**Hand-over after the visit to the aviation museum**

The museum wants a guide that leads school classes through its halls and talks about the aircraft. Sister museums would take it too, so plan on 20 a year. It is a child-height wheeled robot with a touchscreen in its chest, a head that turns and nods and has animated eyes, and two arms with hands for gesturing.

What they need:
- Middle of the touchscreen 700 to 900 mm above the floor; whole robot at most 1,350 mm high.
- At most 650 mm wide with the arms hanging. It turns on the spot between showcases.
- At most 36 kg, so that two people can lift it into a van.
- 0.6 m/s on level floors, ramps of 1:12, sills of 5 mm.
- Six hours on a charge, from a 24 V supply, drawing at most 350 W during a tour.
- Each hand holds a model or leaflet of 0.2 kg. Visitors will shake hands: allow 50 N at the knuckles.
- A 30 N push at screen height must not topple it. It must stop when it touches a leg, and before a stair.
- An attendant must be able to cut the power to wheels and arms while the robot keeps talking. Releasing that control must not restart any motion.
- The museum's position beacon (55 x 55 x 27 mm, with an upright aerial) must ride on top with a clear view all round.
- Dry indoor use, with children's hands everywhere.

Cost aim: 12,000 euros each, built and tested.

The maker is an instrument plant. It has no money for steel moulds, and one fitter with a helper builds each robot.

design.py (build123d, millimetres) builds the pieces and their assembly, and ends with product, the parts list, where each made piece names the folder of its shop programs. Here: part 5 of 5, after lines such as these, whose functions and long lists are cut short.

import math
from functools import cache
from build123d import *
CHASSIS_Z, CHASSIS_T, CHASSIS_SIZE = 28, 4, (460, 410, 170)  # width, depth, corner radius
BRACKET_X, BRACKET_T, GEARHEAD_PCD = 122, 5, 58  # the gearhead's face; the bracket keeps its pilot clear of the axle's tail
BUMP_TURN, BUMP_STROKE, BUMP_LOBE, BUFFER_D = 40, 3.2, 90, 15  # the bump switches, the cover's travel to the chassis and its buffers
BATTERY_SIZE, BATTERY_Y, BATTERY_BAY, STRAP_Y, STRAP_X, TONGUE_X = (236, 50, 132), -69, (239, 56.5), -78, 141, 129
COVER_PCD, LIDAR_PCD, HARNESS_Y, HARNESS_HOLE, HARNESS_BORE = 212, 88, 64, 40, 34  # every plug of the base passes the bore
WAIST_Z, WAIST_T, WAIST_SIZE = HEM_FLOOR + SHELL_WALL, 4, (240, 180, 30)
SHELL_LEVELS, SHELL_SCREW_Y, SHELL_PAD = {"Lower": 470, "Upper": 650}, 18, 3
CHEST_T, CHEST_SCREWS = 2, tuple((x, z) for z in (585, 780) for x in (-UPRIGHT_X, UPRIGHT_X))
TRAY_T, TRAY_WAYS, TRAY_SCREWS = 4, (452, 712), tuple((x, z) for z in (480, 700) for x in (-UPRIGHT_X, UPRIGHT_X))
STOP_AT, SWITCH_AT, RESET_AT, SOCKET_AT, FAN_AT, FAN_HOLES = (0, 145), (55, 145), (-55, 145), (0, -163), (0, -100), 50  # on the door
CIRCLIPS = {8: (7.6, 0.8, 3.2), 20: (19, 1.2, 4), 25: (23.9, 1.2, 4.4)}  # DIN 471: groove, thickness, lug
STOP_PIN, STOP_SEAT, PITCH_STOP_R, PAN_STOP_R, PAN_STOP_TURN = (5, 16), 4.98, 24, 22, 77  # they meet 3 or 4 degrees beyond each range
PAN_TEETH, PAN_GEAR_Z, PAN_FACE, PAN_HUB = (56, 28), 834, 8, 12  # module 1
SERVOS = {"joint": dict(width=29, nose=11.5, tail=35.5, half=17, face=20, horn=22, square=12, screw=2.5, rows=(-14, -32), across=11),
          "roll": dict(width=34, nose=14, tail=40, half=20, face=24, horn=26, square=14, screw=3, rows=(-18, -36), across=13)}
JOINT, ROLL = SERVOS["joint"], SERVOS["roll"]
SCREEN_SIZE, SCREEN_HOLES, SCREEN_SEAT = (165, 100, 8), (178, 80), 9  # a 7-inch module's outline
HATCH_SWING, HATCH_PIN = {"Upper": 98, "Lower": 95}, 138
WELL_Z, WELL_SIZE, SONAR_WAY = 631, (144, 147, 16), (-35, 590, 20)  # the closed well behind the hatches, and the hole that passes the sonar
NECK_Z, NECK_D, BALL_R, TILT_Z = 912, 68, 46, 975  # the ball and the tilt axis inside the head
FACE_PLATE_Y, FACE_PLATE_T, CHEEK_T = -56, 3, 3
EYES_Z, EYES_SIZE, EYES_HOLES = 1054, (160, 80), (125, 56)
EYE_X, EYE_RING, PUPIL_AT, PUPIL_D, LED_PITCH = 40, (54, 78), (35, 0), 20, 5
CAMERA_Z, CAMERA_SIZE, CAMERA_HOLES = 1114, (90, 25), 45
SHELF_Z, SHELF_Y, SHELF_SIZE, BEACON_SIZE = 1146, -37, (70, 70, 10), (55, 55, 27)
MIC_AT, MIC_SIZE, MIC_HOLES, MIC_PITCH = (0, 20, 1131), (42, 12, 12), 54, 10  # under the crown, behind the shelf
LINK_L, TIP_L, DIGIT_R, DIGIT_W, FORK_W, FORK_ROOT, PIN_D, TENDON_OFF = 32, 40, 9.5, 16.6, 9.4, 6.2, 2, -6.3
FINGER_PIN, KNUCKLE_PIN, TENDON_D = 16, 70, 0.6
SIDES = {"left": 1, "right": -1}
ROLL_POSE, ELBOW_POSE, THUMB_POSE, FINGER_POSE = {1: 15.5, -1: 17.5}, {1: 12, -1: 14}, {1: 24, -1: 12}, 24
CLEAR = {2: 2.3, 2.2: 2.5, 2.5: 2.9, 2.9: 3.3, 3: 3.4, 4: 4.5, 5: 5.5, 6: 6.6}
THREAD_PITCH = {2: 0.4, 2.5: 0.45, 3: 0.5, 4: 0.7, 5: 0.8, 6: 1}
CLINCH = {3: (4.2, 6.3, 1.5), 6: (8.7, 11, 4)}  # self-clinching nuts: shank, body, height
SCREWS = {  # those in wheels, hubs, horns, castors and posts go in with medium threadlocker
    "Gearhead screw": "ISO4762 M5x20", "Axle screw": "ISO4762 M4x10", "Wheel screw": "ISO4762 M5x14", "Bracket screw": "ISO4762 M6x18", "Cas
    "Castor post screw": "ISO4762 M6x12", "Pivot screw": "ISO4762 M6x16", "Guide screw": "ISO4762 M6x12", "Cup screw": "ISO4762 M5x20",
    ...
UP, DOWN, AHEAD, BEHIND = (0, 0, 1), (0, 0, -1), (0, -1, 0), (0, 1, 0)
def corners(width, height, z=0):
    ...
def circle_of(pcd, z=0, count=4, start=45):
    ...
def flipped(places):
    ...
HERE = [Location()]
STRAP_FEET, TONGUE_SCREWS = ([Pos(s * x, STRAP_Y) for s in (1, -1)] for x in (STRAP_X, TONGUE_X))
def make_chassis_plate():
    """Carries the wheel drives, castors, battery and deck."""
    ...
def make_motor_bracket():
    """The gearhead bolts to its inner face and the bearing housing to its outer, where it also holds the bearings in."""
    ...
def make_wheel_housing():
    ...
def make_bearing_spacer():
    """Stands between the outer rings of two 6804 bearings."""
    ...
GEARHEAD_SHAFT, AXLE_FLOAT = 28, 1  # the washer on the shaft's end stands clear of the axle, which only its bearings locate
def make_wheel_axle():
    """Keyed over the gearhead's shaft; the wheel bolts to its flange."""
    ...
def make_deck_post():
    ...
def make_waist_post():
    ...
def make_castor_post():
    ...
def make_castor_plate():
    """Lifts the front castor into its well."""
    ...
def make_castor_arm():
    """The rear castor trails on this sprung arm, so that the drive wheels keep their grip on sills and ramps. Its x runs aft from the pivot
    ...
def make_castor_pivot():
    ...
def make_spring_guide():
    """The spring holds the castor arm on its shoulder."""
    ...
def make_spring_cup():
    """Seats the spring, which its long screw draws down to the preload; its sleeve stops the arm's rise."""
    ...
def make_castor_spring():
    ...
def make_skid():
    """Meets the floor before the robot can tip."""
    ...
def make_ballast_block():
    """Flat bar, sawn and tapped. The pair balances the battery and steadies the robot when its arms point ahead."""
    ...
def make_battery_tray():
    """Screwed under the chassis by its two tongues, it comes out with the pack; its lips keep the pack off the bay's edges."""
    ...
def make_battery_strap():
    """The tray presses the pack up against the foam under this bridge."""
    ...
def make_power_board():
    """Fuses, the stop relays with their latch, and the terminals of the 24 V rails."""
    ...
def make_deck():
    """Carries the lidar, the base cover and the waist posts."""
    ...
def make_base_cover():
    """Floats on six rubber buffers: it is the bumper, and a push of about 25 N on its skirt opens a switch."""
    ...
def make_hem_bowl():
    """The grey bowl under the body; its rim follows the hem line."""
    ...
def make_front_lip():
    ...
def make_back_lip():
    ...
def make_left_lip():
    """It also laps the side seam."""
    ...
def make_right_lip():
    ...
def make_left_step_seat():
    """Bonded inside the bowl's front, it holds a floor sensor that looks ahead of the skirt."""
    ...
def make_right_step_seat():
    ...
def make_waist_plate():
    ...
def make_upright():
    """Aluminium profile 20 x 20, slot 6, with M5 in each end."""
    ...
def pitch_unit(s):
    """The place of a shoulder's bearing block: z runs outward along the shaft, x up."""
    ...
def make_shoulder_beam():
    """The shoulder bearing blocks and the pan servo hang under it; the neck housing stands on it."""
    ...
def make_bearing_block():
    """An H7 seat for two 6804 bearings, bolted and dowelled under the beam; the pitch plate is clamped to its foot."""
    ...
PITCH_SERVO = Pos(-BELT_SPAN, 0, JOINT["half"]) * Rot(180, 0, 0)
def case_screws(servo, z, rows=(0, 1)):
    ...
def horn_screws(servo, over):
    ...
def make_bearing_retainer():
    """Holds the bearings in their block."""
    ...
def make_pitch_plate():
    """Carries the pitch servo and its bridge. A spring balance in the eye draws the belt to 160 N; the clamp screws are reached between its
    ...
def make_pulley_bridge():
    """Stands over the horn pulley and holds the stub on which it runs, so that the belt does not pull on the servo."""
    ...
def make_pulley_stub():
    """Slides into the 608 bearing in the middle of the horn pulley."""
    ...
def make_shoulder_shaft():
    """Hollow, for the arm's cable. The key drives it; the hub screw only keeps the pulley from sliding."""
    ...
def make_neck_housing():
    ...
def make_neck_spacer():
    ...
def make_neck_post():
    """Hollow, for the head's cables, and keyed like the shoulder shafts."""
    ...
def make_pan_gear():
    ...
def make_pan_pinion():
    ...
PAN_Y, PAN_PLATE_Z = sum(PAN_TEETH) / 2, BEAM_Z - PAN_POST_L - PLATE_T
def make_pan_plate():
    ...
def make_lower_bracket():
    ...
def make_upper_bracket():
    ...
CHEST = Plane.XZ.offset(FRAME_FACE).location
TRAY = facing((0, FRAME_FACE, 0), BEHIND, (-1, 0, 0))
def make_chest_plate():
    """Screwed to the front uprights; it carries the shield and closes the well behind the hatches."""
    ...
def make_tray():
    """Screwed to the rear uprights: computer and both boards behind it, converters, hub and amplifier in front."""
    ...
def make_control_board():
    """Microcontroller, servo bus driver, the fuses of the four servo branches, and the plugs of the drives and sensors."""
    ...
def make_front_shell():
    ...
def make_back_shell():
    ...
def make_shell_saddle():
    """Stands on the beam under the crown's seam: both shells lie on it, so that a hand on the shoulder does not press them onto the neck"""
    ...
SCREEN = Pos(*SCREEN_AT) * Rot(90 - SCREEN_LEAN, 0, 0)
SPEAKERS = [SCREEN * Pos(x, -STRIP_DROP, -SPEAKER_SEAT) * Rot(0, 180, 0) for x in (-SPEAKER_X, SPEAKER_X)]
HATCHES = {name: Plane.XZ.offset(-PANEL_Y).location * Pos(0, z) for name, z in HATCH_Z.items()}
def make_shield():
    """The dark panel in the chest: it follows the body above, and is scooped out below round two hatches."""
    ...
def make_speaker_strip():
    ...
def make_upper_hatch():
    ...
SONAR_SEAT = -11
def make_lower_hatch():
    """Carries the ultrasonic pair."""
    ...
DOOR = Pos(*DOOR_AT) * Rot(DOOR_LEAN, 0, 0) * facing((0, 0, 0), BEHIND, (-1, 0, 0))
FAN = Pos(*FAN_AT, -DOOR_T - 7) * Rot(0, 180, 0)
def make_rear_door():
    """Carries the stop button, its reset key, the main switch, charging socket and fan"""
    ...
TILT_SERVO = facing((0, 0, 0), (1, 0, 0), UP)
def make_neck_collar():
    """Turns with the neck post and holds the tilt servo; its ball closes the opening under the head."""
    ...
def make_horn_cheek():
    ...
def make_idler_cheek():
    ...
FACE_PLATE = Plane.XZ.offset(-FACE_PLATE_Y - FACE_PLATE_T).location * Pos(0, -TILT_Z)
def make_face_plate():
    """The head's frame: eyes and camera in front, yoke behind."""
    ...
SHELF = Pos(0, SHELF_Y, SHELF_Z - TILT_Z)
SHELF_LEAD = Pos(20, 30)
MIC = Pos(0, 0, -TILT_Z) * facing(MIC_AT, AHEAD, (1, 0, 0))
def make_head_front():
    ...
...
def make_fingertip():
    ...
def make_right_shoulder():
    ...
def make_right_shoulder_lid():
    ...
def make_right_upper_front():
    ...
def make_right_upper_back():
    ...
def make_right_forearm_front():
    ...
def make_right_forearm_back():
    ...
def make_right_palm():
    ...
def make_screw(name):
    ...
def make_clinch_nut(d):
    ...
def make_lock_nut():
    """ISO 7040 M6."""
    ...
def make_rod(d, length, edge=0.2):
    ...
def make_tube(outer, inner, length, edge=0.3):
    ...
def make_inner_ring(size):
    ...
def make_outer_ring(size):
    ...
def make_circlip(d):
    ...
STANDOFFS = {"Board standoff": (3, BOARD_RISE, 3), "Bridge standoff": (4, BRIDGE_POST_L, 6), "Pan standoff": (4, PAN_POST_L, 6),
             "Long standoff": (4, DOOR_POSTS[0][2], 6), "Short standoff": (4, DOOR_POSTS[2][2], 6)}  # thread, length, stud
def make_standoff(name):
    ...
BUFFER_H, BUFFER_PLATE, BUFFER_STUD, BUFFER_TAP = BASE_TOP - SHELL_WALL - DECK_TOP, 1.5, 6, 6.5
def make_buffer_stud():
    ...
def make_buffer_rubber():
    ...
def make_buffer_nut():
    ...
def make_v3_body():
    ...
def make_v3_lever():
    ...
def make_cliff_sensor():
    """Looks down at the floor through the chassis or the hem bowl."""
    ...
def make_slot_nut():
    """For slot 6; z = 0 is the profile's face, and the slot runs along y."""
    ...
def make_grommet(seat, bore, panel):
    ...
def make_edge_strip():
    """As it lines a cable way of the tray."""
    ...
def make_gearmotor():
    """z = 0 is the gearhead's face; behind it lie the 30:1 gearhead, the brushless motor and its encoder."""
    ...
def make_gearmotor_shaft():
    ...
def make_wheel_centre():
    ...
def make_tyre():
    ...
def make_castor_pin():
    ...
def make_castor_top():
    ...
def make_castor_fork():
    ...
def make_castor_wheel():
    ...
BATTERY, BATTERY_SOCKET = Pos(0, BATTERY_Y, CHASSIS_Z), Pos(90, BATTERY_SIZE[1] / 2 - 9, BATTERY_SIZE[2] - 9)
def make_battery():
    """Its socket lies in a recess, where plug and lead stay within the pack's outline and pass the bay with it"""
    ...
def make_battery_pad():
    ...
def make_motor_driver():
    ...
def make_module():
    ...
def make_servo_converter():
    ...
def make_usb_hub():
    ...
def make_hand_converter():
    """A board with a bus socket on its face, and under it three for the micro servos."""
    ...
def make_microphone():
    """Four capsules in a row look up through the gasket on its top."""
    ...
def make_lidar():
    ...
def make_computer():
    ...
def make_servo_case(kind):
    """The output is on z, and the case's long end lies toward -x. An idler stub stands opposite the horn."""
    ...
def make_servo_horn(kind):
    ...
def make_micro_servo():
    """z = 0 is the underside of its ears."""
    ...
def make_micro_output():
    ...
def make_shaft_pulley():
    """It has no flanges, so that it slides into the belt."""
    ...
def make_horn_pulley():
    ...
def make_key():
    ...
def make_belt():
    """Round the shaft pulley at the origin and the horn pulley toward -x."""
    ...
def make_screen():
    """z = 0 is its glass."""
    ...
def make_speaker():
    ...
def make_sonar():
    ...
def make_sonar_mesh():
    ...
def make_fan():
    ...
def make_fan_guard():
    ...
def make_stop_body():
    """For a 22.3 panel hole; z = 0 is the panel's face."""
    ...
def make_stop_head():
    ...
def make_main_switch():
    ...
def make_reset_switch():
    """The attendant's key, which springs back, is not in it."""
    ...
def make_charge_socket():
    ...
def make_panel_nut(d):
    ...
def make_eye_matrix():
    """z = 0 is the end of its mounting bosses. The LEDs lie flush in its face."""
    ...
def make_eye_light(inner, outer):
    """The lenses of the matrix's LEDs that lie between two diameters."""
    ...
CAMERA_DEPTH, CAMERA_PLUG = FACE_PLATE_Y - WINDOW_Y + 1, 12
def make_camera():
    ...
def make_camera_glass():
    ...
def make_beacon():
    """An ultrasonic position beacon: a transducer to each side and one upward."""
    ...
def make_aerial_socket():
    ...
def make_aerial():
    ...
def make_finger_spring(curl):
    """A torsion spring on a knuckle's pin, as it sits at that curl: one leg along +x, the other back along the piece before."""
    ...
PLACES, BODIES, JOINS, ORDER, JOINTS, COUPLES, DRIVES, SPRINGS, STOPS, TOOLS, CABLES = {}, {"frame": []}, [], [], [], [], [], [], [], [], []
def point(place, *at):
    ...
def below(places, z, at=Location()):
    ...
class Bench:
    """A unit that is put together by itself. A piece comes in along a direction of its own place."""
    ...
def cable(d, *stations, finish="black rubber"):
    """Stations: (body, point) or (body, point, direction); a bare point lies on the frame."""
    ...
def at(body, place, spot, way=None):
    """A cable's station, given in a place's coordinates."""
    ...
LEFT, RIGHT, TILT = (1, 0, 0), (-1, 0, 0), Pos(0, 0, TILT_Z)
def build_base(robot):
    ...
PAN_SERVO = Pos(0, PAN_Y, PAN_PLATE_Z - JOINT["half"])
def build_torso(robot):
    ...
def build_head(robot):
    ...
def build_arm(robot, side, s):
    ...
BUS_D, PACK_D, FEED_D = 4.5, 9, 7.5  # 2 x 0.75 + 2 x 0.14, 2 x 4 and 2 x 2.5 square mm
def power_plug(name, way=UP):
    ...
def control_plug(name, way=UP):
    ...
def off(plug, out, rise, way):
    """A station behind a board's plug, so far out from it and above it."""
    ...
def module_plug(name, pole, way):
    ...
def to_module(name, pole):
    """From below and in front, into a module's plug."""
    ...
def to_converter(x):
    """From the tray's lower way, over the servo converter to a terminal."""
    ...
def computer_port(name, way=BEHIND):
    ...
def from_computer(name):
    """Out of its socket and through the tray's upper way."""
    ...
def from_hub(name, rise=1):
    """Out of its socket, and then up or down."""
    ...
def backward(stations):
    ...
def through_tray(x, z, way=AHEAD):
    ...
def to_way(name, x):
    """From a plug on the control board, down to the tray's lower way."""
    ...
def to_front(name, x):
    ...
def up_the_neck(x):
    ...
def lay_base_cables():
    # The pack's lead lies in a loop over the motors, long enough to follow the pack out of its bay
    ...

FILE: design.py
def lay_cables():
    lay_base_cables()
    cable(2.5, power_plug("battery"), off(power_plug("battery"), 30, 50, UP), at("frame", TRAY, (*TRAY_SCREWS[1], TRAY_T + 2.2), DOWN), finish="green")
    for name, d, x, spot in (("switch", 5, -48, (SWITCH_AT[0], SWITCH_AT[1] - 3, -24)), ("stop", 4, -40, (STOP_AT[0], STOP_AT[1] - 10, -30)),
                             ("reset", 3, 46, (RESET_AT[0], RESET_AT[1], -29))):
        end = at("frame", DOOR, spot, BEHIND)
        cable(d, power_plug(name), off(power_plug(name), 44, 36, UP), ("frame", (x, 132, 570), UP), ("frame", (end[1][0], 122, 690), UP), end)
    cable(4.5, power_plug("charger"), ("frame", (-30, 122, 440), (1, 0.6, 0.3)), at("frame", DOOR, (*SOCKET_AT, -16), UP))
    cable(3.5, power_plug("sense"), ("frame", (24, 122, 475), UP), control_plug("sense", DOWN))
    cable(FEED_D, power_plug("servos"), ("frame", (42, 118, 418), (-0.6, 0, 0.8)), *to_converter(13))
    cable(PACK_D, *to_way("servo supply", -13), *to_converter(-13))
    cable(4, power_plug("logic"), ("frame", (-31, 102, 440), (0.4, 0, 0.9)), through_tray(-22, TRAY_WAYS[0]), ("frame", (-22, 20, 495), UP), *to_module("Logic converter", 0))
    cable(4, *to_front("logic supply", 1), ("frame", (-8, 24, 495), UP), *to_module("Logic converter", 1))
    logic = module_plug("Logic converter", 1, UP)
    cable(3, logic, ("frame", (-18, 14, 518), DOWN), module_plug("Amplifier", 0, DOWN))
    cable(3, logic, ("frame", (1, 20, 566), (1, 0, 0.4)), backward(from_hub("supply"))[1])
    cable(4, logic, ("frame", (-24, 20, 595), UP), *backward(from_computer("supply")))
    cable(3.5, control_plug("computer"), ("frame", (4, 116, 605), UP), ("frame", (-18, 116, 688), UP), ("frame", (-18, 98, 706), AHEAD), computer_port("control", AHEAD))
    cable(2.5, control_plug("fan"), (-50, 115, 534), at("frame", DOOR * FAN, (-30, 0, 8), LEFT))

    screen = lambda x: at("frame", SCREEN, (x, -15, -SCREEN_SEAT - SCREEN_SIZE[2] - 7), UP)
    cable(4, *from_computer("hub"), *backward(from_hub("computer")))
    cable(4, *from_computer("screen"), (15, -20, 760), screen(10))
    cable(3.5, *from_hub("touch"), (22, -22, 745), screen(26))
    cable(3, *from_hub("amplifier", -1), ("frame", (-8, 10, 505), DOWN), module_plug("Amplifier", 1, DOWN))
    for place in SPEAKERS:
        cable(2.5, module_plug("Amplifier", 1, UP), ("frame", (place.position.X / 2, -14, 560), UP), ("frame", (place.position.X, -40, 710), UP), at("frame", place, (0, 0, 18), DOWN))
    cable(2.5, *to_front("sonar", -34), (-30, -10, 520), at("frame", CHEST, (*SONAR_WAY[:2], 1), UP), ("frame", (-35, -86, 630), UP),
          ("frame", (-10, -86, 655), LEFT), ("frame", (12, -80, 625), DOWN), at("lower hatch", HATCHES["Lower"], (0, -6, SONAR_SEAT - 8), UP))

    # Both pitch servos share one branch, and pan and tilt another
    left, right = (pitch_unit(s) * PITCH_SERVO for s in (1, -1))
    sides = [("frame", (point(servo, -8, 0, 0)[0], 3 - JOINT["width"] / 2, point(servo, -8, 0, 0)[2]), way) for servo, way in ((right, AHEAD), (left, BEHIND))]
    cable(BUS_D, *to_front("shoulders", -28), ("frame", (-42, 6, 510), UP), ("frame", (-55, 5, 640), UP), ("frame", (-90, 0, 682), RIGHT), at("frame", right, (3 - JOINT["tail"], 0, 0), LEFT))
    cable(BUS_D, sides[0], *[("frame", (x, -38, sides[0][1][2]), LEFT) for x in (-92, 92)], sides[1])
    cable(BUS_D, *to_front("neck", 24), ("frame", (6, 4, 520), UP), ("frame", (-24, 8, 690), UP), ("frame", (-58, PAN_Y - 6, 786), UP), at("frame", PAN_SERVO, (3 - JOINT["tail"], 0, 0), LEFT))
    cable(BUS_D, at("frame", PAN_SERVO, (-8, 3 - JOINT["width"] / 2, 0), (0, -1, -0.2)), ("frame", (0, -4, PAN_GEAR_Z + 2), UP), ("head pan", (0, -4, NECK_Z), UP),
          at("head pan", TILT * TILT_SERVO, (3 - JOINT["tail"], 0, 0), LEFT))
    plate, lead = TILT * FACE_PLATE, TILT * SHELF * SHELF_LEAD
    cable(3, *to_front("eyes", -4), ("frame", (-4, 0, 520), UP), *up_the_neck(-5), at("head tilt", plate, (0, EYES_Z + 12, FACE_PLATE_T + 1), UP))
    cable(4, *from_computer("camera"), ("frame", (1, 14, 765), (0, -0.4, 1)), *up_the_neck(1.2), ("head tilt", (0, 10, 1080), (0, -0.5, 1)), at("head tilt", plate, (0, CAMERA_Z, FACE_PLATE_T - CAMERA_PLUG), UP))
    cable(2.5, *from_hub("microphone"), *up_the_neck(-2.2), at("head tilt", TILT * MIC, (0, 3 - MIC_SIZE[1] / 2, 7), BEHIND))
    cable(3, *from_hub("beacon"), *up_the_neck(4.8), at("head tilt", lead, (0, 0, -14), UP), at("head tilt", lead, (0, 0, SHELF_SIZE[2]), UP),
          at("head tilt", lead, (0, -4.5, SHELF_SIZE[2] + 16), (0, -0.6, 0.8)))


def build_robot():
    robot = Bench("robot")
    build_base(robot)
    build_torso(robot)
    build_head(robot)
    for side, s in SIDES.items():
        build_arm(robot, side, s)
    robot.put("Battery", BATTERY, DOWN, 160)
    robot.put("Battery tray", Pos(0, BATTERY_Y, CHASSIS_Z - 2), DOWN, 40)
    robot.screws("Battery screw", below(TONGUE_SCREWS, CHASSIS_Z - 2))
    ORDER.extend(robot.steps)
    lay_cables()


# ================================================================ parts list

WHITE, GREY, DARK, BLACK = "#f1eee4", "#5b5e60", "#3b3d3f", "#1b1b1c"
MADE = {
    ("mild steel S235", "zinc steel"): ("Chassis plate", "Motor bracket", "Castor plate", "Castor arm", "Castor pivot", "Pitch plate", "Pulley bridge",
                                         "Ballast block"),
    ("steel C45", "blackened steel"): ("Wheel axle", "Shoulder shaft", "Spring guide", "Pan pinion", "Pulley stub"),
    ("aluminium 6061-T6", "aluminium"): ("Wheel housing", "Neck housing", "Bearing spacer", "Neck spacer", "Neck post", "Bearing block", "Deck post", "Waist post",
                                         "Castor post", "Spring cup", "Pan gear", "Tendon spool", "Wrist pinion"),
    ("aluminium 5052-H32", "aluminium"): ("Battery tray", "Battery strap", "Deck", "Waist plate", "Shoulder beam", "Bearing retainer", "Pan plate", "Lower bracket",
                                          "Upper bracket", "Chest plate", "Tray", "Horn cheek", "Idler cheek"),
    ("aluminium 5052-H32", f"{BLACK} paint"): ("Face plate",),
    ("aluminium 5052-H32", "#b9bbb6 paint"): ("Speaker strip",),
    ("aluminium 6063-T6", "aluminium"): ("Upright",),
    ("acetal (POM)", "black plastic"): ("Skid",),
    ("spring steel", "spring steel"): ("Castor spring",),
    ("FR4", "green plastic"): ("Power board", "Control board"),
    ("acrylic", "clear"): ("Face window",),
    ("acrylic", "#202226 plastic"): ("Face mask",),
    ("ABS", f"{GREY} paint"): ("Base cover", "Hem bowl"),
    ("ABS", f"{WHITE} paint"): ("Front shell", "Back shell"),
    ("PA12", f"{DARK} paint"): ("Shield", "Upper hatch", "Lower hatch", "Face surround", "Shoulder cap", "Cuff"),
    ("PA12", f"{BLACK} paint"): ("Wrist", "Finger link"),
    ("PA12", f"{WHITE} paint"): ("Rear door", "Neck collar", "Head front", "Head back", "Beacon shelf", "Knuckle cap", "Fingertip",
                                 *[f"{side} {part}" for side in ("Left", "Right")
                                   for part in ("shoulder", "shoulder lid", "upper front", "upper back", "forearm front", "forearm back", "palm")]),
    ("PA12", "white plastic"): ("Servo carrier", "Wrist sleeve", "Shell saddle"),
    ("PA12", "black plastic"): ("Front lip", "Back lip", "Left lip", "Right lip", "Left step seat", "Right step seat")}


def sold(name, material, finish, grams, threads=()):
    return {"bought": name, "material": material, "finish": finish, "grams": grams, **({"threads": list(threads)} if threads else {})}


def tapped(places, d, depth, male=False, pitch=None):
    """Threads that run down from each place."""
    return [{"male": male, "d": d, "pitch": pitch or THREAD_PITCH[d], "from": point(p), "to": point(p, 0, 0, -depth)} for p in places]


def servo_parts(kind, name, grams):
    servo = SERVOS[kind]
    case = case_screws(servo, servo["half"]) + flipped(case_screws(servo, -servo["half"]))
    return {f"{kind.capitalize()} servo": sold(name, "aluminium", "black plastic", grams, tapped(case, servo["screw"], 6.5)),
            f"{kind.capitalize()} servo horn": sold(name, "steel", "steel", 12, tapped(horn_screws(servo, 0), servo["screw"], servo["face"] - servo["half"] + 2.2))}


GEARMOTOR = "brushless geared motor 24 V 60 W, 30:1, with encoder"
WHEEL = "drive wheel 150 x 32, rubber on aluminium, 60 kg"
CASTOR = "plate castor with swivel, rubber wheel 50 x 20, 70 high, 40 kg"
MICRO = "micro bus servo 6 V, metal gears, 300 degrees, 0.25 N m rated, 0.44 at stall"
STOP = "latching emergency stop switch, mushroom 40 for a 22 hole, 2 NC, 24 V 3 A"
SOCKET, RESET = "circular panel socket GX16, 3 poles, 7 A", "key switch for a 16 hole, spring return, 1 NO, 24 V 1 A"
BEACON, CAMERA, SONAR = "ultrasonic position beacon 5 V with aerial", "stereo depth camera 90 x 25, USB, 5 V 2 W", "ultrasonic range sensor 5 V"
EYES = "LED matrix display 32 x 16, pitch 5, 5 V 4 W"
BUFFER, BUMP = f"rubber buffer mount {BUFFER_D} x {BUFFER_H} M4, stud and tapped hole, 45 Shore A", "lever microswitch V3, lever 26 mm, 5 A 250 V"
IDLER = "ball bearing MR126-2Z, 6 x 12 x 4"
BOUGHT = {
    **{name: {"bought": size, "finish": "blackened steel"} for name, size in SCREWS.items()},
    "Lip screw": {"bought": SCREWS["Lip screw"], "finish": "zinc steel"},
    **{f"Bearing {size} {ring}": {"bought": f"BEARING {size}"} for size in ("6804", "6805", "6802", "608") for ring in ("inner", "outer")},
    "Idler inner": sold(IDLER, "bearing steel", "steel", 0.7), "Idler outer": sold(IDLER, "bearing steel", "steel", 1.1),
    **{f"Circlip {d}": sold(f"external circlip for a shaft of {d}, {t} thick, DIN 471", "spring steel", "blackened spring steel", round(d * d / 300, 1))
       for d, (_, t, _) in CIRCLIPS.items()},
    **{name: sold(f"male-female hexagon standoff M{d} x {length:.0f} + {stud}, brass", "brass", "brass", round(0.022 * d * d * length, 1),
                  tapped(HERE, d, stud, True) + tapped([Pos(0, 0, length)], d, 2.3 * d)) for name, (d, length, stud) in STANDOFFS.items()},
    "Slot nut": sold("slot nut M4 for slot 6", "steel", "zinc steel", 2.5, tapped([Pos(0, 0, -0.5)], 4, 4.5)),
    "Key": sold("parallel key 6 x 4 x 16, DIN 6885-3, round ends", "steel", "steel", 2.8), "Clamp washer": {"bought": "ISO7089 M5"},
    "Stop pin": {"bought": "ISO2338 5x16"}, "Dowel": {"bought": "ISO2338 3x12"}, "Magnet": {"bought": "MAGNET 6x3"},
    "Finger pin": sold(f"hinge pin {PIN_D} x {FINGER_PIN}, stainless, knurled at one end", "stainless steel", "steel", 0.4),
    "Castor pin": sold("clevis pin 8 x 86 with a circlip groove", "steel", "zinc steel", 36),
    "Knuckle pin": sold(f"hinge pin {PIN_D} x {KNUCKLE_PIN}, stainless, knurled at one end", "stainless steel", "steel", 1.7),
    "Hatch pin": sold(f"hinge pin {PIN_D} x {HATCH_PIN:.0f}, stainless, knurled at one end", "stainless steel", "steel", 3.4),
    **{name: {**sold("torsion spring, wire 0.5, 4 outside, 8.5 coils, legs 12, free 65 degrees past straight", "spring steel", "steel", 0.2), "flexible": True}
       for name in ("Finger spring", "Thumb spring")},
    "Harness grommet": sold(f"rubber grommet {HARNESS_BORE} for a hole of {HARNESS_HOLE}, panel {WAIST_T}", "rubber", "black rubber", 5),
    "Sonar grommet": sold(f"rubber grommet 16 for a hole of {SONAR_WAY[2]}, panel {CHEST_T}", "rubber", "black rubber", 1.5),
    "Edge strip": sold(f"rubber edge strip for a panel of {TRAY_T}, cut to 215", "rubber", "black rubber", 4),
    "Shell pad": sold("self-adhesive rubber washer 14 x 3.4 x 3", "rubber", "black rubber", 0.5),
    "Gearmotor": sold(GEARMOTOR, "steel", "black paint", 1870, tapped(circle_of(GEARHEAD_PCD), 5, 13)), "Gearmotor shaft": sold(GEARMOTOR, "steel", "steel", 24, tapped([Pos(0, 0, GEARHEAD_SHAFT)], 4, 11)),
    "Lock nut": {"bought": "ISO7040 M6"}, **{f"Clinch nut M{d}": {"bought": f"CLINCH M{d}"} for d in CLINCH},
    "Buffer stud": sold(BUFFER, "steel", "zinc steel", 2.6, tapped(HERE, 4, BUFFER_STUD, True)), "Buffer rubber": sold(BUFFER, "rubber", "black rubber", 3.3),
    "Buffer nut": sold(BUFFER, "steel", "zinc steel", 3, tapped([Pos(0, 0, BUFFER_H)], 4, BUFFER_TAP)),
    "Bump switch": sold(BUMP, "pbt", "black plastic", 6.1), "Bump lever": sold(BUMP, "stainless steel 304", "stainless steel", 0.62),
    "Cliff sensor": sold("infrared distance sensor 5 V 0.1 W, 15 to 150 mm, analogue", "plastic", "black plastic", 4),
    "Step sensor": sold("infrared distance sensor 5 V 0.2 W, narrow beam, 100 to 800 mm, analogue", "plastic", "black plastic", 4),
    "Battery pad": sold("self-adhesive foam strip 180 x 20 x 6", "foam", "black rubber", 3),
    "Large washer": sold("large washer 4.3 x 12 x 1, ISO 7093", "steel", "zinc steel", 0.8),
    "Wheel centre": sold(WHEEL, "aluminium", "aluminium", 230), "Tyre": sold(WHEEL, "rubber", "black rubber", 190),
    "Castor top": sold(CASTOR, "zinc steel", "zinc steel", 86), "Castor fork": sold(CASTOR, "zinc steel", "zinc steel", 93), "Castor wheel": sold(CASTOR, "rubber", "grey", 33),
    "Battery": sold("lithium-ion battery pack 24 V 20 Ah with protection board and thermistor", "lithium cells", "blue plastic", 3300),
    "Motor driver": sold("brushless motor driver 24 V 10 A, RS-485, shorts the phases without supply", "aluminium", "black paint", 130),
    "Lidar": sold("360 degree lidar 5 V 2 W, 12 m, USB", "plastic", "black plastic", 190),
    "Computer": sold("embedded GPU computer 12 V 15 W with heat sink", "aluminium", "black paint", 380),
    "Servo converter": sold("DC-DC converter 24 V to 12 V 30 A", "aluminium", "aluminium", 290),
    "Logic converter": sold("DC-DC converter 24 V to 12 V 6 A", "aluminium", "aluminium", 140),
    "Hand converter": sold("DC-DC converter 12 V to 6 V 5 A, current-limited, with one bus socket in and three out", "FR4", "green plastic", 7),
    "USB hub": sold("USB hub, 6 ports, with its own supply 12 V 15 W", "aluminium", "black paint", 90),
    "Microphone": sold("microphone array, 4 capsules, USB, 5 V 0.5 W", "plastic", "black plastic", 9),
    "Amplifier": sold("stereo amplifier 12 V 2 x 5 W, USB", "aluminium", "black paint", 110),
    **servo_parts("joint", "bus servo actuator 12 V, 350:1, 3 N m rated, 4.5 at stall, magnetic encoder, sockets for 10 A", 70),
    **servo_parts("roll", "bus servo actuator 12 V, 270:1, 6 N m rated, 9 at stall, magnetic encoder, sockets for 10 A", 150),
    "Micro servo": sold(MICRO, "aluminium", "black plastic", 19), "Micro servo output": sold(MICRO, "steel", "steel", 1, tapped([Pos(0, 0, 14)], 2, 5.5)),
    "Shaft pulley": sold("timing pulley HTD 5M, 40 teeth, for a belt of 15, no flanges, finished to order: bore 20 H7 with keyway, two pin holes", "aluminium", "aluminium", 130),
    "Horn pulley": sold("timing pulley HTD 5M, 20 teeth, for a belt of 15, finished to order for a servo horn and a 608 bearing", "aluminium", "aluminium", 24),
    "Belt": sold("timing belt HTD 300-5M-15", "rubber", "black rubber", 17),
    "Screen": sold("7-inch touchscreen 1024 x 600, HDMI and USB, 5 V 3 W", "glass", "#22c8e6 plastic", 260),
    "Speaker": sold("loudspeaker 40 mm, 4 ohm 5 W", "steel", "black plastic", 35),
    "Sonar": sold(SONAR, "aluminium", "aluminium", 8), "Sonar mesh": sold(SONAR, "steel", "black paint", 0.3),
    "Fan": sold("fan 60 x 15, 12 V 1.2 W", "plastic", "black plastic", 35), "Fan guard": sold("finger guard for a fan of 60", "steel", "zinc steel", 6),
    "Stop button": sold(STOP, "pa6", "yellow plastic", 42, tapped([Pos(0, 0, -0.5)], 22, 12.5, True, 1.5)), "Stop button head": sold(STOP, "pa6", "red plastic", 14),
    "Stop button nut": sold(STOP, "pa6", "grey plastic", 4, tapped([Pos(0, 0, 4)], 22, 4, pitch=1.5)),
    "Main switch": sold("round snap-in rocker switch 23 mm, 24 V 10 A", "pa6", "black plastic", 9),
    "Reset switch": sold(RESET, "zinc", "chrome", 24, tapped(HERE, 16, 12, True, 1)), "Reset nut": sold(RESET, "brass", "chrome", 4, tapped([Pos(0, 0, 4)], 16, 4, pitch=1)),
    "Charge socket": sold(SOCKET, "brass", "chrome", 12, tapped(HERE, 16, 10, True, 1)), "Socket nut": sold(SOCKET, "brass", "chrome", 4, tapped([Pos(0, 0, 4)], 16, 4, pitch=1)),
    "Eye ring": sold(EYES, "plastic", "#9cc8ff plastic", 2.5), "Eye pupil": sold(EYES, "plastic", "#9cc8ff plastic", 0.4),
    "Eye matrix": sold(EYES, "plastic", "#26282d plastic", 110, tapped(flipped(corners(*EYES_HOLES)), 3, 6)),
    "Camera": sold(CAMERA, "aluminium", "aluminium", 68, tapped(flipped([Pos(s * CAMERA_HOLES / 2, 0) for s in (-1, 1)]), 3, 6)),
    "Camera glass": sold(CAMERA, "glass", "black plastic", 4),
    "Beacon": sold(BEACON, "plastic", "black plastic", 55), "Aerial socket": sold(BEACON, "brass", "brass", 3), "Aerial": sold(BEACON, "rubber", "black rubber", 4)}
PIECES = {**{name: {"folder": name.lower().replace(" ", "_"), "material": material, "finish": finish} for (material, finish), names in MADE.items() for name in names},
          **BOUGHT}

if __name__ == "__main__":
    build_robot()
    assembly = Compound(children=[
        *[place * make_chassis_plate() for place in PLACES["Chassis plate"]],  # Chassis plate
        *[place * make_skid() for place in PLACES["Skid"]],  # Skid
        *[place * make_tube(12, 4.3, 1, 0.1) for place in PLACES["Large washer"]],  # Large washer
        *[place * make_screw("Skid screw") for place in PLACES["Skid screw"]],  # Skid screw
        *[place * make_wheel_housing() for place in PLACES["Wheel housing"]],  # Wheel housing
        *[place * make_inner_ring("6804") for place in PLACES["Bearing 6804 inner"]],  # Bearing 6804 inner
        *[place * make_outer_ring("6804") for place in PLACES["Bearing 6804 outer"]],  # Bearing 6804 outer
        *[place * make_bearing_spacer() for place in PLACES["Bearing spacer"]],  # Bearing spacer
        *[place * make_wheel_axle() for place in PLACES["Wheel axle"]],  # Wheel axle
        *[place * make_circlip(20) for place in PLACES["Circlip 20"]],  # Circlip 20
        *[place * make_motor_bracket() for place in PLACES["Motor bracket"]],  # Motor bracket
        *[place * make_gearmotor() for place in PLACES["Gearmotor"]],  # Gearmotor
        *[place * make_gearmotor_shaft() for place in PLACES["Gearmotor shaft"]],  # Gearmotor shaft
        *[place * make_screw("Gearhead screw") for place in PLACES["Gearhead screw"]],  # Gearhead screw
        *[place * make_screw("Axle screw") for place in PLACES["Axle screw"]],  # Axle screw
        *[place * make_wheel_centre() for place in PLACES["Wheel centre"]],  # Wheel centre
        *[place * make_tyre() for place in PLACES["Tyre"]],  # Tyre
        *[place * make_screw("Wheel screw") for place in PLACES["Wheel screw"]],  # Wheel screw
        *[place * make_screw("Bracket screw") for place in PLACES["Bracket screw"]],  # Bracket screw
        *[place * make_lock_nut() for place in PLACES["Lock nut"]],  # Lock nut
        *[place * make_castor_plate() for place in PLACES["Castor plate"]],  # Castor plate
        *[place * make_clinch_nut(6) for place in PLACES["Clinch nut M6"]],  # Clinch nut M6
        *[place * make_castor_top() for place in PLACES["Castor top"]],  # Castor top
        *[place * make_castor_fork() for place in PLACES["Castor fork"]],  # Castor fork
        *[place * make_castor_wheel() for place in PLACES["Castor wheel"]],  # Castor wheel
        *[place * make_screw("Castor screw") for place in PLACES["Castor screw"]],  # Castor screw
        *[place * make_castor_post() for place in PLACES["Castor post"]],  # Castor post
        *[place * make_screw("Castor post screw") for place in PLACES["Castor post screw"]],  # Castor post screw
        *[place * make_castor_arm() for place in PLACES["Castor arm"]],  # Castor arm
        *[place * make_castor_pivot() for place in PLACES["Castor pivot"]],  # Castor pivot
        *[place * make_screw("Pivot screw") for place in PLACES["Pivot screw"]],  # Pivot screw
        *[place * make_spring_guide() for place in PLACES["Spring guide"]],  # Spring guide
        *[place * make_screw("Guide screw") for place in PLACES["Guide screw"]],  # Guide screw
        *[place * make_castor_pin() for place in PLACES["Castor pin"]],  # Castor pin
        *[place * make_circlip(8) for place in PLACES["Circlip 8"]],  # Circlip 8
        *[place * make_castor_spring() for place in PLACES["Castor spring"]],  # Castor spring
        *[place * make_spring_cup() for place in PLACES["Spring cup"]],  # Spring cup
        *[place * make_screw("Cup screw") for place in PLACES["Cup screw"]],  # Cup screw
        *[place * make_cliff_sensor() for place in PLACES["Cliff sensor"]],  # Cliff sensor
        *[place * make_screw("Sensor screw") for place in PLACES["Sensor screw"]],  # Sensor screw
        *[place * make_v3_body() for place in PLACES["Bump switch"]],  # Bump switch
        *[place * make_v3_lever() for place in PLACES["Bump lever"]],  # Bump lever
        *[place * make_screw("Switch screw") for place in PLACES["Switch screw"]],  # Switch screw
        *[place * make_battery_strap() for place in PLACES["Battery strap"]],  # Battery strap
        *[place * make_battery_pad() for place in PLACES["Battery pad"]],  # Battery pad
        *[place * make_screw("Battery screw") for place in PLACES["Battery screw"]],  # Battery screw
        *[place * make_motor_driver() for place in PLACES["Motor driver"]],  # Motor driver
        *[place * make_screw("Driver screw") for place in PLACES["Driver screw"]],  # Driver screw
        *[place * make_ballast_block() for place in PLACES["Ballast block"]],  # Ballast block

        *[place * make_deck_post() for place in PLACES["Deck post"]],  # Deck post
        *[place * make_screw("Deck screw") for place in PLACES["Deck screw"]],  # Deck screw
        *[place * make_deck() for place in PLACES["Deck"]],  # Deck
        *[place * make_grommet(HARNESS_HOLE, HARNESS_BORE, WAIST_T) for place in PLACES["Harness grommet"]],  # Harness grommet
        *[place * make_lidar() for place in PLACES["Lidar"]],  # Lidar
        *[place * make_screw("Lidar screw") for place in PLACES["Lidar screw"]],  # Lidar screw
        *[place * make_waist_post() for place in PLACES["Waist post"]],  # Waist post
        *[place * make_screw("Waist screw") for place in PLACES["Waist screw"]],  # Waist screw
        *[place * make_buffer_stud() for place in PLACES["Buffer stud"]],  # Buffer stud
        *[place * make_buffer_rubber() for place in PLACES["Buffer rubber"]],  # Buffer rubber
        *[place * make_buffer_nut() for place in PLACES["Buffer nut"]],  # Buffer nut
        *[place * make_base_cover() for place in PLACES["Base cover"]],  # Base cover
        *[place * make_screw("Cover screw") for place in PLACES["Cover screw"]],  # Cover screw
        *[place * make_waist_plate() for place in PLACES["Waist plate"]],  # Waist plate
        *[place * make_upright() for place in PLACES["Upright"]],  # Upright
        *[place * make_screw("Upright screw") for place in PLACES["Upright screw"]],  # Upright screw
        *[place * make_hem_bowl() for place in PLACES["Hem bowl"]],  # Hem bowl
        *[place * make_front_lip() for place in PLACES["Front lip"]],  # Front lip
        *[place * make_screw("Lip screw") for place in PLACES["Lip screw"]],  # Lip screw
        *[place * make_back_lip() for place in PLACES["Back lip"]],  # Back lip
        *[place * make_left_lip() for place in PLACES["Left lip"]],  # Left lip
        *[place * make_right_lip() for place in PLACES["Right lip"]],  # Right lip
        *[place * make_left_step_seat() for place in PLACES["Left step seat"]],  # Left step seat
        *[place * make_right_step_seat() for place in PLACES["Right step seat"]],  # Right step seat
        *[place * make_cliff_sensor() for place in PLACES["Step sensor"]],  # Step sensor
        *[place * make_screw("Hem screw") for place in PLACES["Hem screw"]],  # Hem screw
        *[place * make_slot_nut() for place in PLACES["Slot nut"]],  # Slot nut
        *[place * make_lower_bracket() for place in PLACES["Lower bracket"]],  # Lower bracket
        *[place * make_clinch_nut(3) for place in PLACES["Clinch nut M3"]],  # Clinch nut M3
        *[place * make_tube(14, CLEAR[3], SHELL_PAD) for place in PLACES["Shell pad"]],  # Shell pad
        *[place * make_screw("Slot screw") for place in PLACES["Slot screw"]],  # Slot screw
        *[place * make_upper_bracket() for place in PLACES["Upper bracket"]],  # Upper bracket
        *[place * make_neck_housing() for place in PLACES["Neck housing"]],  # Neck housing
        *[place * make_inner_ring("6805") for place in PLACES["Bearing 6805 inner"]],  # Bearing 6805 inner
        *[place * make_outer_ring("6805") for place in PLACES["Bearing 6805 outer"]],  # Bearing 6805 outer
        *[place * make_neck_spacer() for place in PLACES["Neck spacer"]],  # Neck spacer
        *[place * make_neck_post() for place in PLACES["Neck post"]],  # Neck post
        *[place * make_circlip(25) for place in PLACES["Circlip 25"]],  # Circlip 25
        *[place * make_shoulder_beam() for place in PLACES["Shoulder beam"]],  # Shoulder beam
        *[place * make_screw("Neck screw") for place in PLACES["Neck screw"]],  # Neck screw
        *[place * make_pan_gear() for place in PLACES["Pan gear"]],  # Pan gear
        *[place * make_screw("Hub screw") for place in PLACES["Hub screw"]],  # Hub screw
        *[place * make_pan_plate() for place in PLACES["Pan plate"]],  # Pan plate
        *[place * make_servo_case("joint") for place in PLACES["Joint servo"]],  # Joint servo
        *[place * make_servo_horn("joint") for place in PLACES["Joint servo horn"]],  # Joint servo horn
        *[place * make_screw("Servo screw") for place in PLACES["Servo screw"]],  # Servo screw
        *[place * make_pan_pinion() for place in PLACES["Pan pinion"]],  # Pan pinion
        *[place * make_screw("Pinion screw") for place in PLACES["Pinion screw"]],  # Pinion screw
        *[place * make_standoff("Pan standoff") for place in PLACES["Pan standoff"]],  # Pan standoff
        *[place * make_screw("Pan plate screw") for place in PLACES["Pan plate screw"]],  # Pan plate screw
        *[place * make_bearing_block() for place in PLACES["Bearing block"]],  # Bearing block
        *[place * make_shoulder_shaft() for place in PLACES["Shoulder shaft"]],  # Shoulder shaft
        *[place * make_rod(3, 12) for place in PLACES["Dowel"]],  # Dowel
        *[place * make_pitch_plate() for place in PLACES["Pitch plate"]],  # Pitch plate
        *[place * make_screw("Retainer screw") for place in PLACES["Retainer screw"]],  # Retainer screw
        *[place * make_bearing_retainer() for place in PLACES["Bearing retainer"]],  # Bearing retainer
        *[place * make_rod(*STOP_PIN, 0.5) for place in PLACES["Stop pin"]],  # Stop pin
        *[place * make_key() for place in PLACES["Key"]],  # Key
        *[place * make_horn_pulley() for place in PLACES["Horn pulley"]],  # Horn pulley
        *[place * make_screw("Horn screw") for place in PLACES["Horn screw"]],  # Horn screw
        *[place * make_shaft_pulley() for place in PLACES["Shaft pulley"]],  # Shaft pulley
        *[place * make_belt() for place in PLACES["Belt"]],  # Belt
        *[place * make_inner_ring("608") for place in PLACES["Bearing 608 inner"]],  # Bearing 608 inner
        *[place * make_outer_ring("608") for place in PLACES["Bearing 608 outer"]],  # Bearing 608 outer
        *[place * make_standoff("Bridge standoff") for place in PLACES["Bridge standoff"]],  # Bridge standoff
        *[place * make_pulley_bridge() for place in PLACES["Pulley bridge"]],  # Pulley bridge
        *[place * make_pulley_stub() for place in PLACES["Pulley stub"]],  # Pulley stub
        *[place * make_screw("Stub screw") for place in PLACES["Stub screw"]],  # Stub screw
        *[place * make_screw("Bridge screw") for place in PLACES["Bridge screw"]],  # Bridge screw
        *[place * make_tube(10, 5.3, 1, 0.1) for place in PLACES["Clamp washer"]],  # Clamp washer
        *[place * make_screw("Clamp screw") for place in PLACES["Clamp screw"]],  # Clamp screw
        *[place * make_screw("Block screw") for place in PLACES["Block screw"]],  # Block screw
        *[place * make_shell_saddle() for place in PLACES["Shell saddle"]],  # Shell saddle
        *[place * make_screw("Saddle screw") for place in PLACES["Saddle screw"]],  # Saddle screw
        *[place * make_chest_plate() for place in PLACES["Chest plate"]],  # Chest plate
        *[place * make_grommet(SONAR_WAY[2], 16, CHEST_T) for place in PLACES["Sonar grommet"]],  # Sonar grommet
        *[place * make_shield() for place in PLACES["Shield"]],  # Shield
        *[place * make_screen() for place in PLACES["Screen"]],  # Screen
        *[place * make_screw("Panel screw") for place in PLACES["Panel screw"]],  # Panel screw
        *[place * make_speaker() for place in PLACES["Speaker"]],  # Speaker
        *[place * make_speaker_strip() for place in PLACES["Speaker strip"]],  # Speaker strip
        *[place * make_upper_hatch() for place in PLACES["Upper hatch"]],  # Upper hatch
        *[place * make_rod(6, 3) for place in PLACES["Magnet"]],  # Magnet
        *[place * make_lower_hatch() for place in PLACES["Lower hatch"]],  # Lower hatch
        *[place * make_sonar() for place in PLACES["Sonar"]],  # Sonar
        *[place * make_sonar_mesh() for place in PLACES["Sonar mesh"]],  # Sonar mesh
        *[place * make_screw("Small screw") for place in PLACES["Small screw"]],  # Small screw
        *[place * make_rod(PIN_D, HATCH_PIN) for place in PLACES["Hatch pin"]],  # Hatch pin
        *[place * make_screw("Shield screw") for place in PLACES["Shield screw"]],  # Shield screw
        *[place * make_tray() for place in PLACES["Tray"]],  # Tray
        *[place * make_edge_strip() for place in PLACES["Edge strip"]],  # Edge strip
        *[place * make_servo_converter() for place in PLACES["Servo converter"]],  # Servo converter
        *[place * make_module() for place in PLACES["Logic converter"]],  # Logic converter
        *[place * make_module() for place in PLACES["Amplifier"]],  # Amplifier
        *[place * make_usb_hub() for place in PLACES["USB hub"]],  # USB hub
        *[place * make_screw("Module screw") for place in PLACES["Module screw"]],  # Module screw
        *[place * make_computer() for place in PLACES["Computer"]],  # Computer
        *[place * make_standoff("Board standoff") for place in PLACES["Board standoff"]],  # Board standoff
        *[place * make_control_board() for place in PLACES["Control board"]],  # Control board
        *[place * make_screw("Board screw") for place in PLACES["Board screw"]],  # Board screw
        *[place * make_power_board() for place in PLACES["Power board"]],  # Power board
        *[place * make_standoff("Long standoff") for place in PLACES["Long standoff"]],  # Long standoff
        *[place * make_standoff("Short standoff") for place in PLACES["Short standoff"]],  # Short standoff
        *[place * make_screw("Tray screw") for place in PLACES["Tray screw"]],  # Tray screw
        *[place * make_front_shell() for place in PLACES["Front shell"]],  # Front shell
        *[place * make_screw("Shell screw") for place in PLACES["Shell screw"]],  # Shell screw
        *[place * make_back_shell() for place in PLACES["Back shell"]],  # Back shell
        *[place * make_rear_door() for place in PLACES["Rear door"]],  # Rear door
        *[place * make_stop_body() for place in PLACES["Stop button"]],  # Stop button
        *[place * make_stop_head() for place in PLACES["Stop button head"]],  # Stop button head
        *[place * make_panel_nut(22) for place in PLACES["Stop button nut"]],  # Stop button nut
        *[place * make_main_switch() for place in PLACES["Main switch"]],  # Main switch
        *[place * make_reset_switch() for place in PLACES["Reset switch"]],  # Reset switch
        *[place * make_panel_nut(16) for place in PLACES["Reset nut"]],  # Reset nut
        *[place * make_charge_socket() for place in PLACES["Charge socket"]],  # Charge socket
        *[place * make_panel_nut(16) for place in PLACES["Socket nut"]],  # Socket nut
        *[place * make_fan() for place in PLACES["Fan"]],  # Fan
        *[place * make_fan_guard() for place in PLACES["Fan guard"]],  # Fan guard
        *[place * make_screw("Fan screw") for place in PLACES["Fan screw"]],  # Fan screw
        *[place * make_screw("Door screw") for place in PLACES["Door screw"]],  # Door screw
        *[place * make_neck_collar() for place in PLACES["Neck collar"]],  # Neck collar
        *[place * make_screw("Flange screw") for place in PLACES["Flange screw"]],  # Flange screw
        *[place * make_horn_cheek() for place in PLACES["Horn cheek"]],  # Horn cheek
        *[place * make_screw("Cheek screw") for place in PLACES["Cheek screw"]],  # Cheek screw
        *[place * make_idler_cheek() for place in PLACES["Idler cheek"]],  # Idler cheek
        *[place * make_inner_ring("MR126") for place in PLACES["Idler inner"]],  # Idler inner
        *[place * make_outer_ring("MR126") for place in PLACES["Idler outer"]],  # Idler outer
        *[place * make_face_plate() for place in PLACES["Face plate"]],  # Face plate
        *[place * make_eye_matrix() for place in PLACES["Eye matrix"]],  # Eye matrix
        *[place * make_eye_light(*EYE_RING) for place in PLACES["Eye ring"]],  # Eye ring
        *[place * make_eye_light(0, PUPIL_D) for place in PLACES["Eye pupil"]],  # Eye pupil
        *[place * make_camera() for place in PLACES["Camera"]],  # Camera
        *[place * make_camera_glass() for place in PLACES["Camera glass"]],  # Camera glass
        *[place * make_screw("Face screw") for place in PLACES["Face screw"]],  # Face screw
        *[place * make_head_front() for place in PLACES["Head front"]],  # Head front
        *[place * make_face_surround() for place in PLACES["Face surround"]],  # Face surround
        *[place * make_face_window() for place in PLACES["Face window"]],  # Face window
        *[place * make_face_mask() for place in PLACES["Face mask"]],  # Face mask
        *[place * make_screw("Head screw") for place in PLACES["Head screw"]],  # Head screw
        *[place * make_head_back() for place in PLACES["Head back"]],  # Head back
        *[place * make_microphone() for place in PLACES["Microphone"]],  # Microphone
        *[place * make_beacon_shelf() for place in PLACES["Beacon shelf"]],  # Beacon shelf
        *[place * make_beacon() for place in PLACES["Beacon"]],  # Beacon
        *[place * make_aerial_socket() for place in PLACES["Aerial socket"]],  # Aerial socket
        *[place * make_aerial() for place in PLACES["Aerial"]],  # Aerial
        *[place * make_left_shoulder() for place in PLACES["Left shoulder"]],  # Left shoulder
        *[place * make_servo_case("roll") for place in PLACES["Roll servo"]],  # Roll servo
        *[place * make_servo_horn("roll") for place in PLACES["Roll servo horn"]],  # Roll servo horn
        *[place * make_screw("Roll servo screw") for place in PLACES["Roll servo screw"]],  # Roll servo screw
        *[place * make_left_shoulder_lid() for place in PLACES["Left shoulder lid"]],  # Left shoulder lid
        *[place * make_screw("Arm screw") for place in PLACES["Arm screw"]],  # Arm screw
        *[place * make_left_upper_back() for place in PLACES["Left upper back"]],  # Left upper back
        *[place * make_left_upper_front() for place in PLACES["Left upper front"]],  # Left upper front
        *[place * make_screw("Roll horn screw") for place in PLACES["Roll horn screw"]],  # Roll horn screw
        *[place * make_shoulder_cap() for place in PLACES["Shoulder cap"]],  # Shoulder cap
        *[place * make_left_forearm_back() for place in PLACES["Left forearm back"]],  # Left forearm back
        *[place * make_hand_converter() for place in PLACES["Hand converter"]],  # Hand converter
        *[place * make_servo_carrier() for place in PLACES["Servo carrier"]],  # Servo carrier
        *[place * make_inner_ring("6802") for place in PLACES["Bearing 6802 inner"]],  # Bearing 6802 inner
        *[place * make_outer_ring("6802") for place in PLACES["Bearing 6802 outer"]],  # Bearing 6802 outer
        *[place * make_wrist_sleeve() for place in PLACES["Wrist sleeve"]],  # Wrist sleeve
        *[place * make_micro_servo() for place in PLACES["Micro servo"]],  # Micro servo
        *[place * make_micro_output() for place in PLACES["Micro servo output"]],  # Micro servo output
        *[place * make_wrist_pinion() for place in PLACES["Wrist pinion"]],  # Wrist pinion
        *[place * make_screw("Spline screw") for place in PLACES["Spline screw"]],  # Spline screw
        *[place * make_screw("Ear screw") for place in PLACES["Ear screw"]],  # Ear screw
        *[place * make_tendon_spool() for place in PLACES["Tendon spool"]],  # Tendon spool
        *[place * make_screw("Carrier screw") for place in PLACES["Carrier screw"]],  # Carrier screw
        *[place * make_left_forearm_front() for place in PLACES["Left forearm front"]],  # Left forearm front
        *[place * make_cuff() for place in PLACES["Cuff"]],  # Cuff
        *[place * make_wrist() for place in PLACES["Wrist"]],  # Wrist
        *[place * make_left_palm() for place in PLACES["Left palm"]],  # Left palm
        *[place * make_finger_link() for place in PLACES["Finger link"]],  # Finger link
        *[place * make_knuckle_cap() for place in PLACES["Knuckle cap"]],  # Knuckle cap
        *[place * make_finger_spring(FINGER_POSE) for place in PLACES["Finger spring"]],  # Finger spring
        *[place * make_fingertip() for place in PLACES["Fingertip"]],  # Fingertip
        *[place * make_rod(PIN_D, FINGER_PIN) for place in PLACES["Finger pin"]],  # Finger pin
        *[place * make_rod(PIN_D, KNUCKLE_PIN) for place in PLACES["Knuckle pin"]],  # Knuckle pin
        *[place * make_right_shoulder() for place in PLACES["Right shoulder"]],  # Right shoulder
        *[place * make_right_shoulder_lid() for place in PLACES["Right shoulder lid"]],  # Right shoulder lid
        *[place * make_right_upper_back() for place in PLACES["Right upper back"]],  # Right upper back
        *[place * make_right_upper_front() for place in PLACES["Right upper front"]],  # Right upper front
        *[place * make_right_forearm_back() for place in PLACES["Right forearm back"]],  # Right forearm back
        *[place * make_right_forearm_front() for place in PLACES["Right forearm front"]],  # Right forearm front
        *[place * make_right_palm() for place in PLACES["Right palm"]],  # Right palm
        *[place * make_finger_spring(THUMB_POSE[-1]) for place in PLACES["Thumb spring"]],  # Thumb spring
        *[place * make_battery() for place in PLACES["Battery"]],  # Battery
        *[place * make_battery_tray() for place in PLACES["Battery tray"]],  # Battery tray
    ])

    # Supply rails
    #   24 V pack, 20 Ah, 30 A: 4 square mm to the 30 A fuse on the power board. Its negative pole is tied to the frame at a screw of the tray; its own protection guards its lead.
    #   The charging socket reaches it through a diode and 5 A, so its pins are dead; the charger's plug grounds the third pin, which drops the stop relays.
    #   24 V switched rail, 5 A fuse, through the main switch on the door: the logic converter, and through 1 A the stop circuit.
    #   Stop circuit: one contact of the button lies on each side of the coils of K1 and K3. Relay K3 holds itself and feeds K2's coil, and only the reset key pulls it in again.
    #   24 V drive rail, 24 A at most: behind K1 and K2 in series. K2 closes once 10 ohm have charged the rail. The controller reads the rail behind each relay, so that
    #   a welded contact shows, and can hold K2 open. The rail feeds each wheel driver through 7.5 A (5 A peak), and the servo converter through 20 A (14 A peak, 2.5 square mm).
    #   12 V servo rail, 30 A, 25.8 A with every servo stalled: 4 square mm to the control board, and from there four fused branches of 0.75 square mm.
    #   Each arm, 10 A: roll 4 A, elbow 2.3 A and the hand's converter 2 A. Both pitch servos, 5 A: 4.6 A. Pan and tilt, 5 A: 4.6 A.
    #   6 V in each forearm, limited to 5 A: three micro servos of 1.2 A, each on its own lead; the converter passes the bus's data pair on to them.
    #   12 V logic rail, 6 A, not cut by the stop button: computer, USB hub, amplifier, fan and control board.
    #   5 V: 2 A from the control board for its processor, the eyes, the sonar and the floor sensors; from USB for screen, camera, lidar, beacon and microphones.
    # Drivers and inputs
    #   Wheel motors: a brushless driver each, with phases and encoder in one cable; the drivers hang on the control board's RS-485.
    #   Pan, tilt, pitch, roll and elbow servos and the micro servos hold their own drivers and encoders, and hang on the same bus.
    #   Stop pins keep pan and pitch within one turn of their servos, whose absolute encoders therefore need no homing.
    #   The controller sets the roll and elbow servos' current limits to 3 N m, which is under 140 N in the open gaps of these joints.
    #   Six floor sensors and the closed contacts of four bump switches have an input each on the control board, which stops the wheels at a drop or a touch.
    #   Each cable that is drawn holds all its cores: supply, return and signals
    #   No axis has a mechanical brake: at a stop the wheel drivers short their motors, and the arms sink against their gearing.
    product = {
        "name": "Museum guide robot", "yearly": 20, "pieces": PIECES, "bodies": BODIES, "joins": JOINS, "joints": JOINTS, "stops": STOPS, "couples": COUPLES,
        "springs": SPRINGS, "drives": DRIVES, "tools": TOOLS, "cables": CABLES, "order": ORDER,
        "rolls": {"along": list(AHEAD), "wheels": [["left wheel", "Tyre-1"], ["right wheel", "Tyre-2"], ["front castor", "Castor wheel-1"], ["rear castor", "Castor wheel-2"]]},
        "show": [{"move": {"roll": 300, "head pan": -35}, "seconds": 1.4},
                 {"move": {"left shoulder pitch": 75, "left shoulder roll": 35, "right shoulder pitch": 55, "right shoulder roll": 20, "head pan": 45, "head tilt": -12},
                  "seconds": 1.4},
                 {"move": {"left elbow": 50, "left wrist": 60, "left fingers": -60, "left thumb": -60, "right elbow": 35, "right wrist": -50, "right fingers": 90,
                           "right thumb": 25, "head pan": 0, "head tilt": 12}, "seconds": 1.2},
                 {"move": {**{f"{side} {axis}": 0 for side in SIDES for axis in ("elbow", "wrist", "fingers", "thumb")}, "head tilt": 0}, "seconds": 1},
                 {"move": {f"{side} shoulder {axis}": 0 for side in SIDES for axis in ("pitch", "roll")}, "seconds": 1.4}],
        "spec": {"grams": 35000,
                 "size": [None, None, 1222], "volts": 24, "watts": 350, "run_hours": 6}}
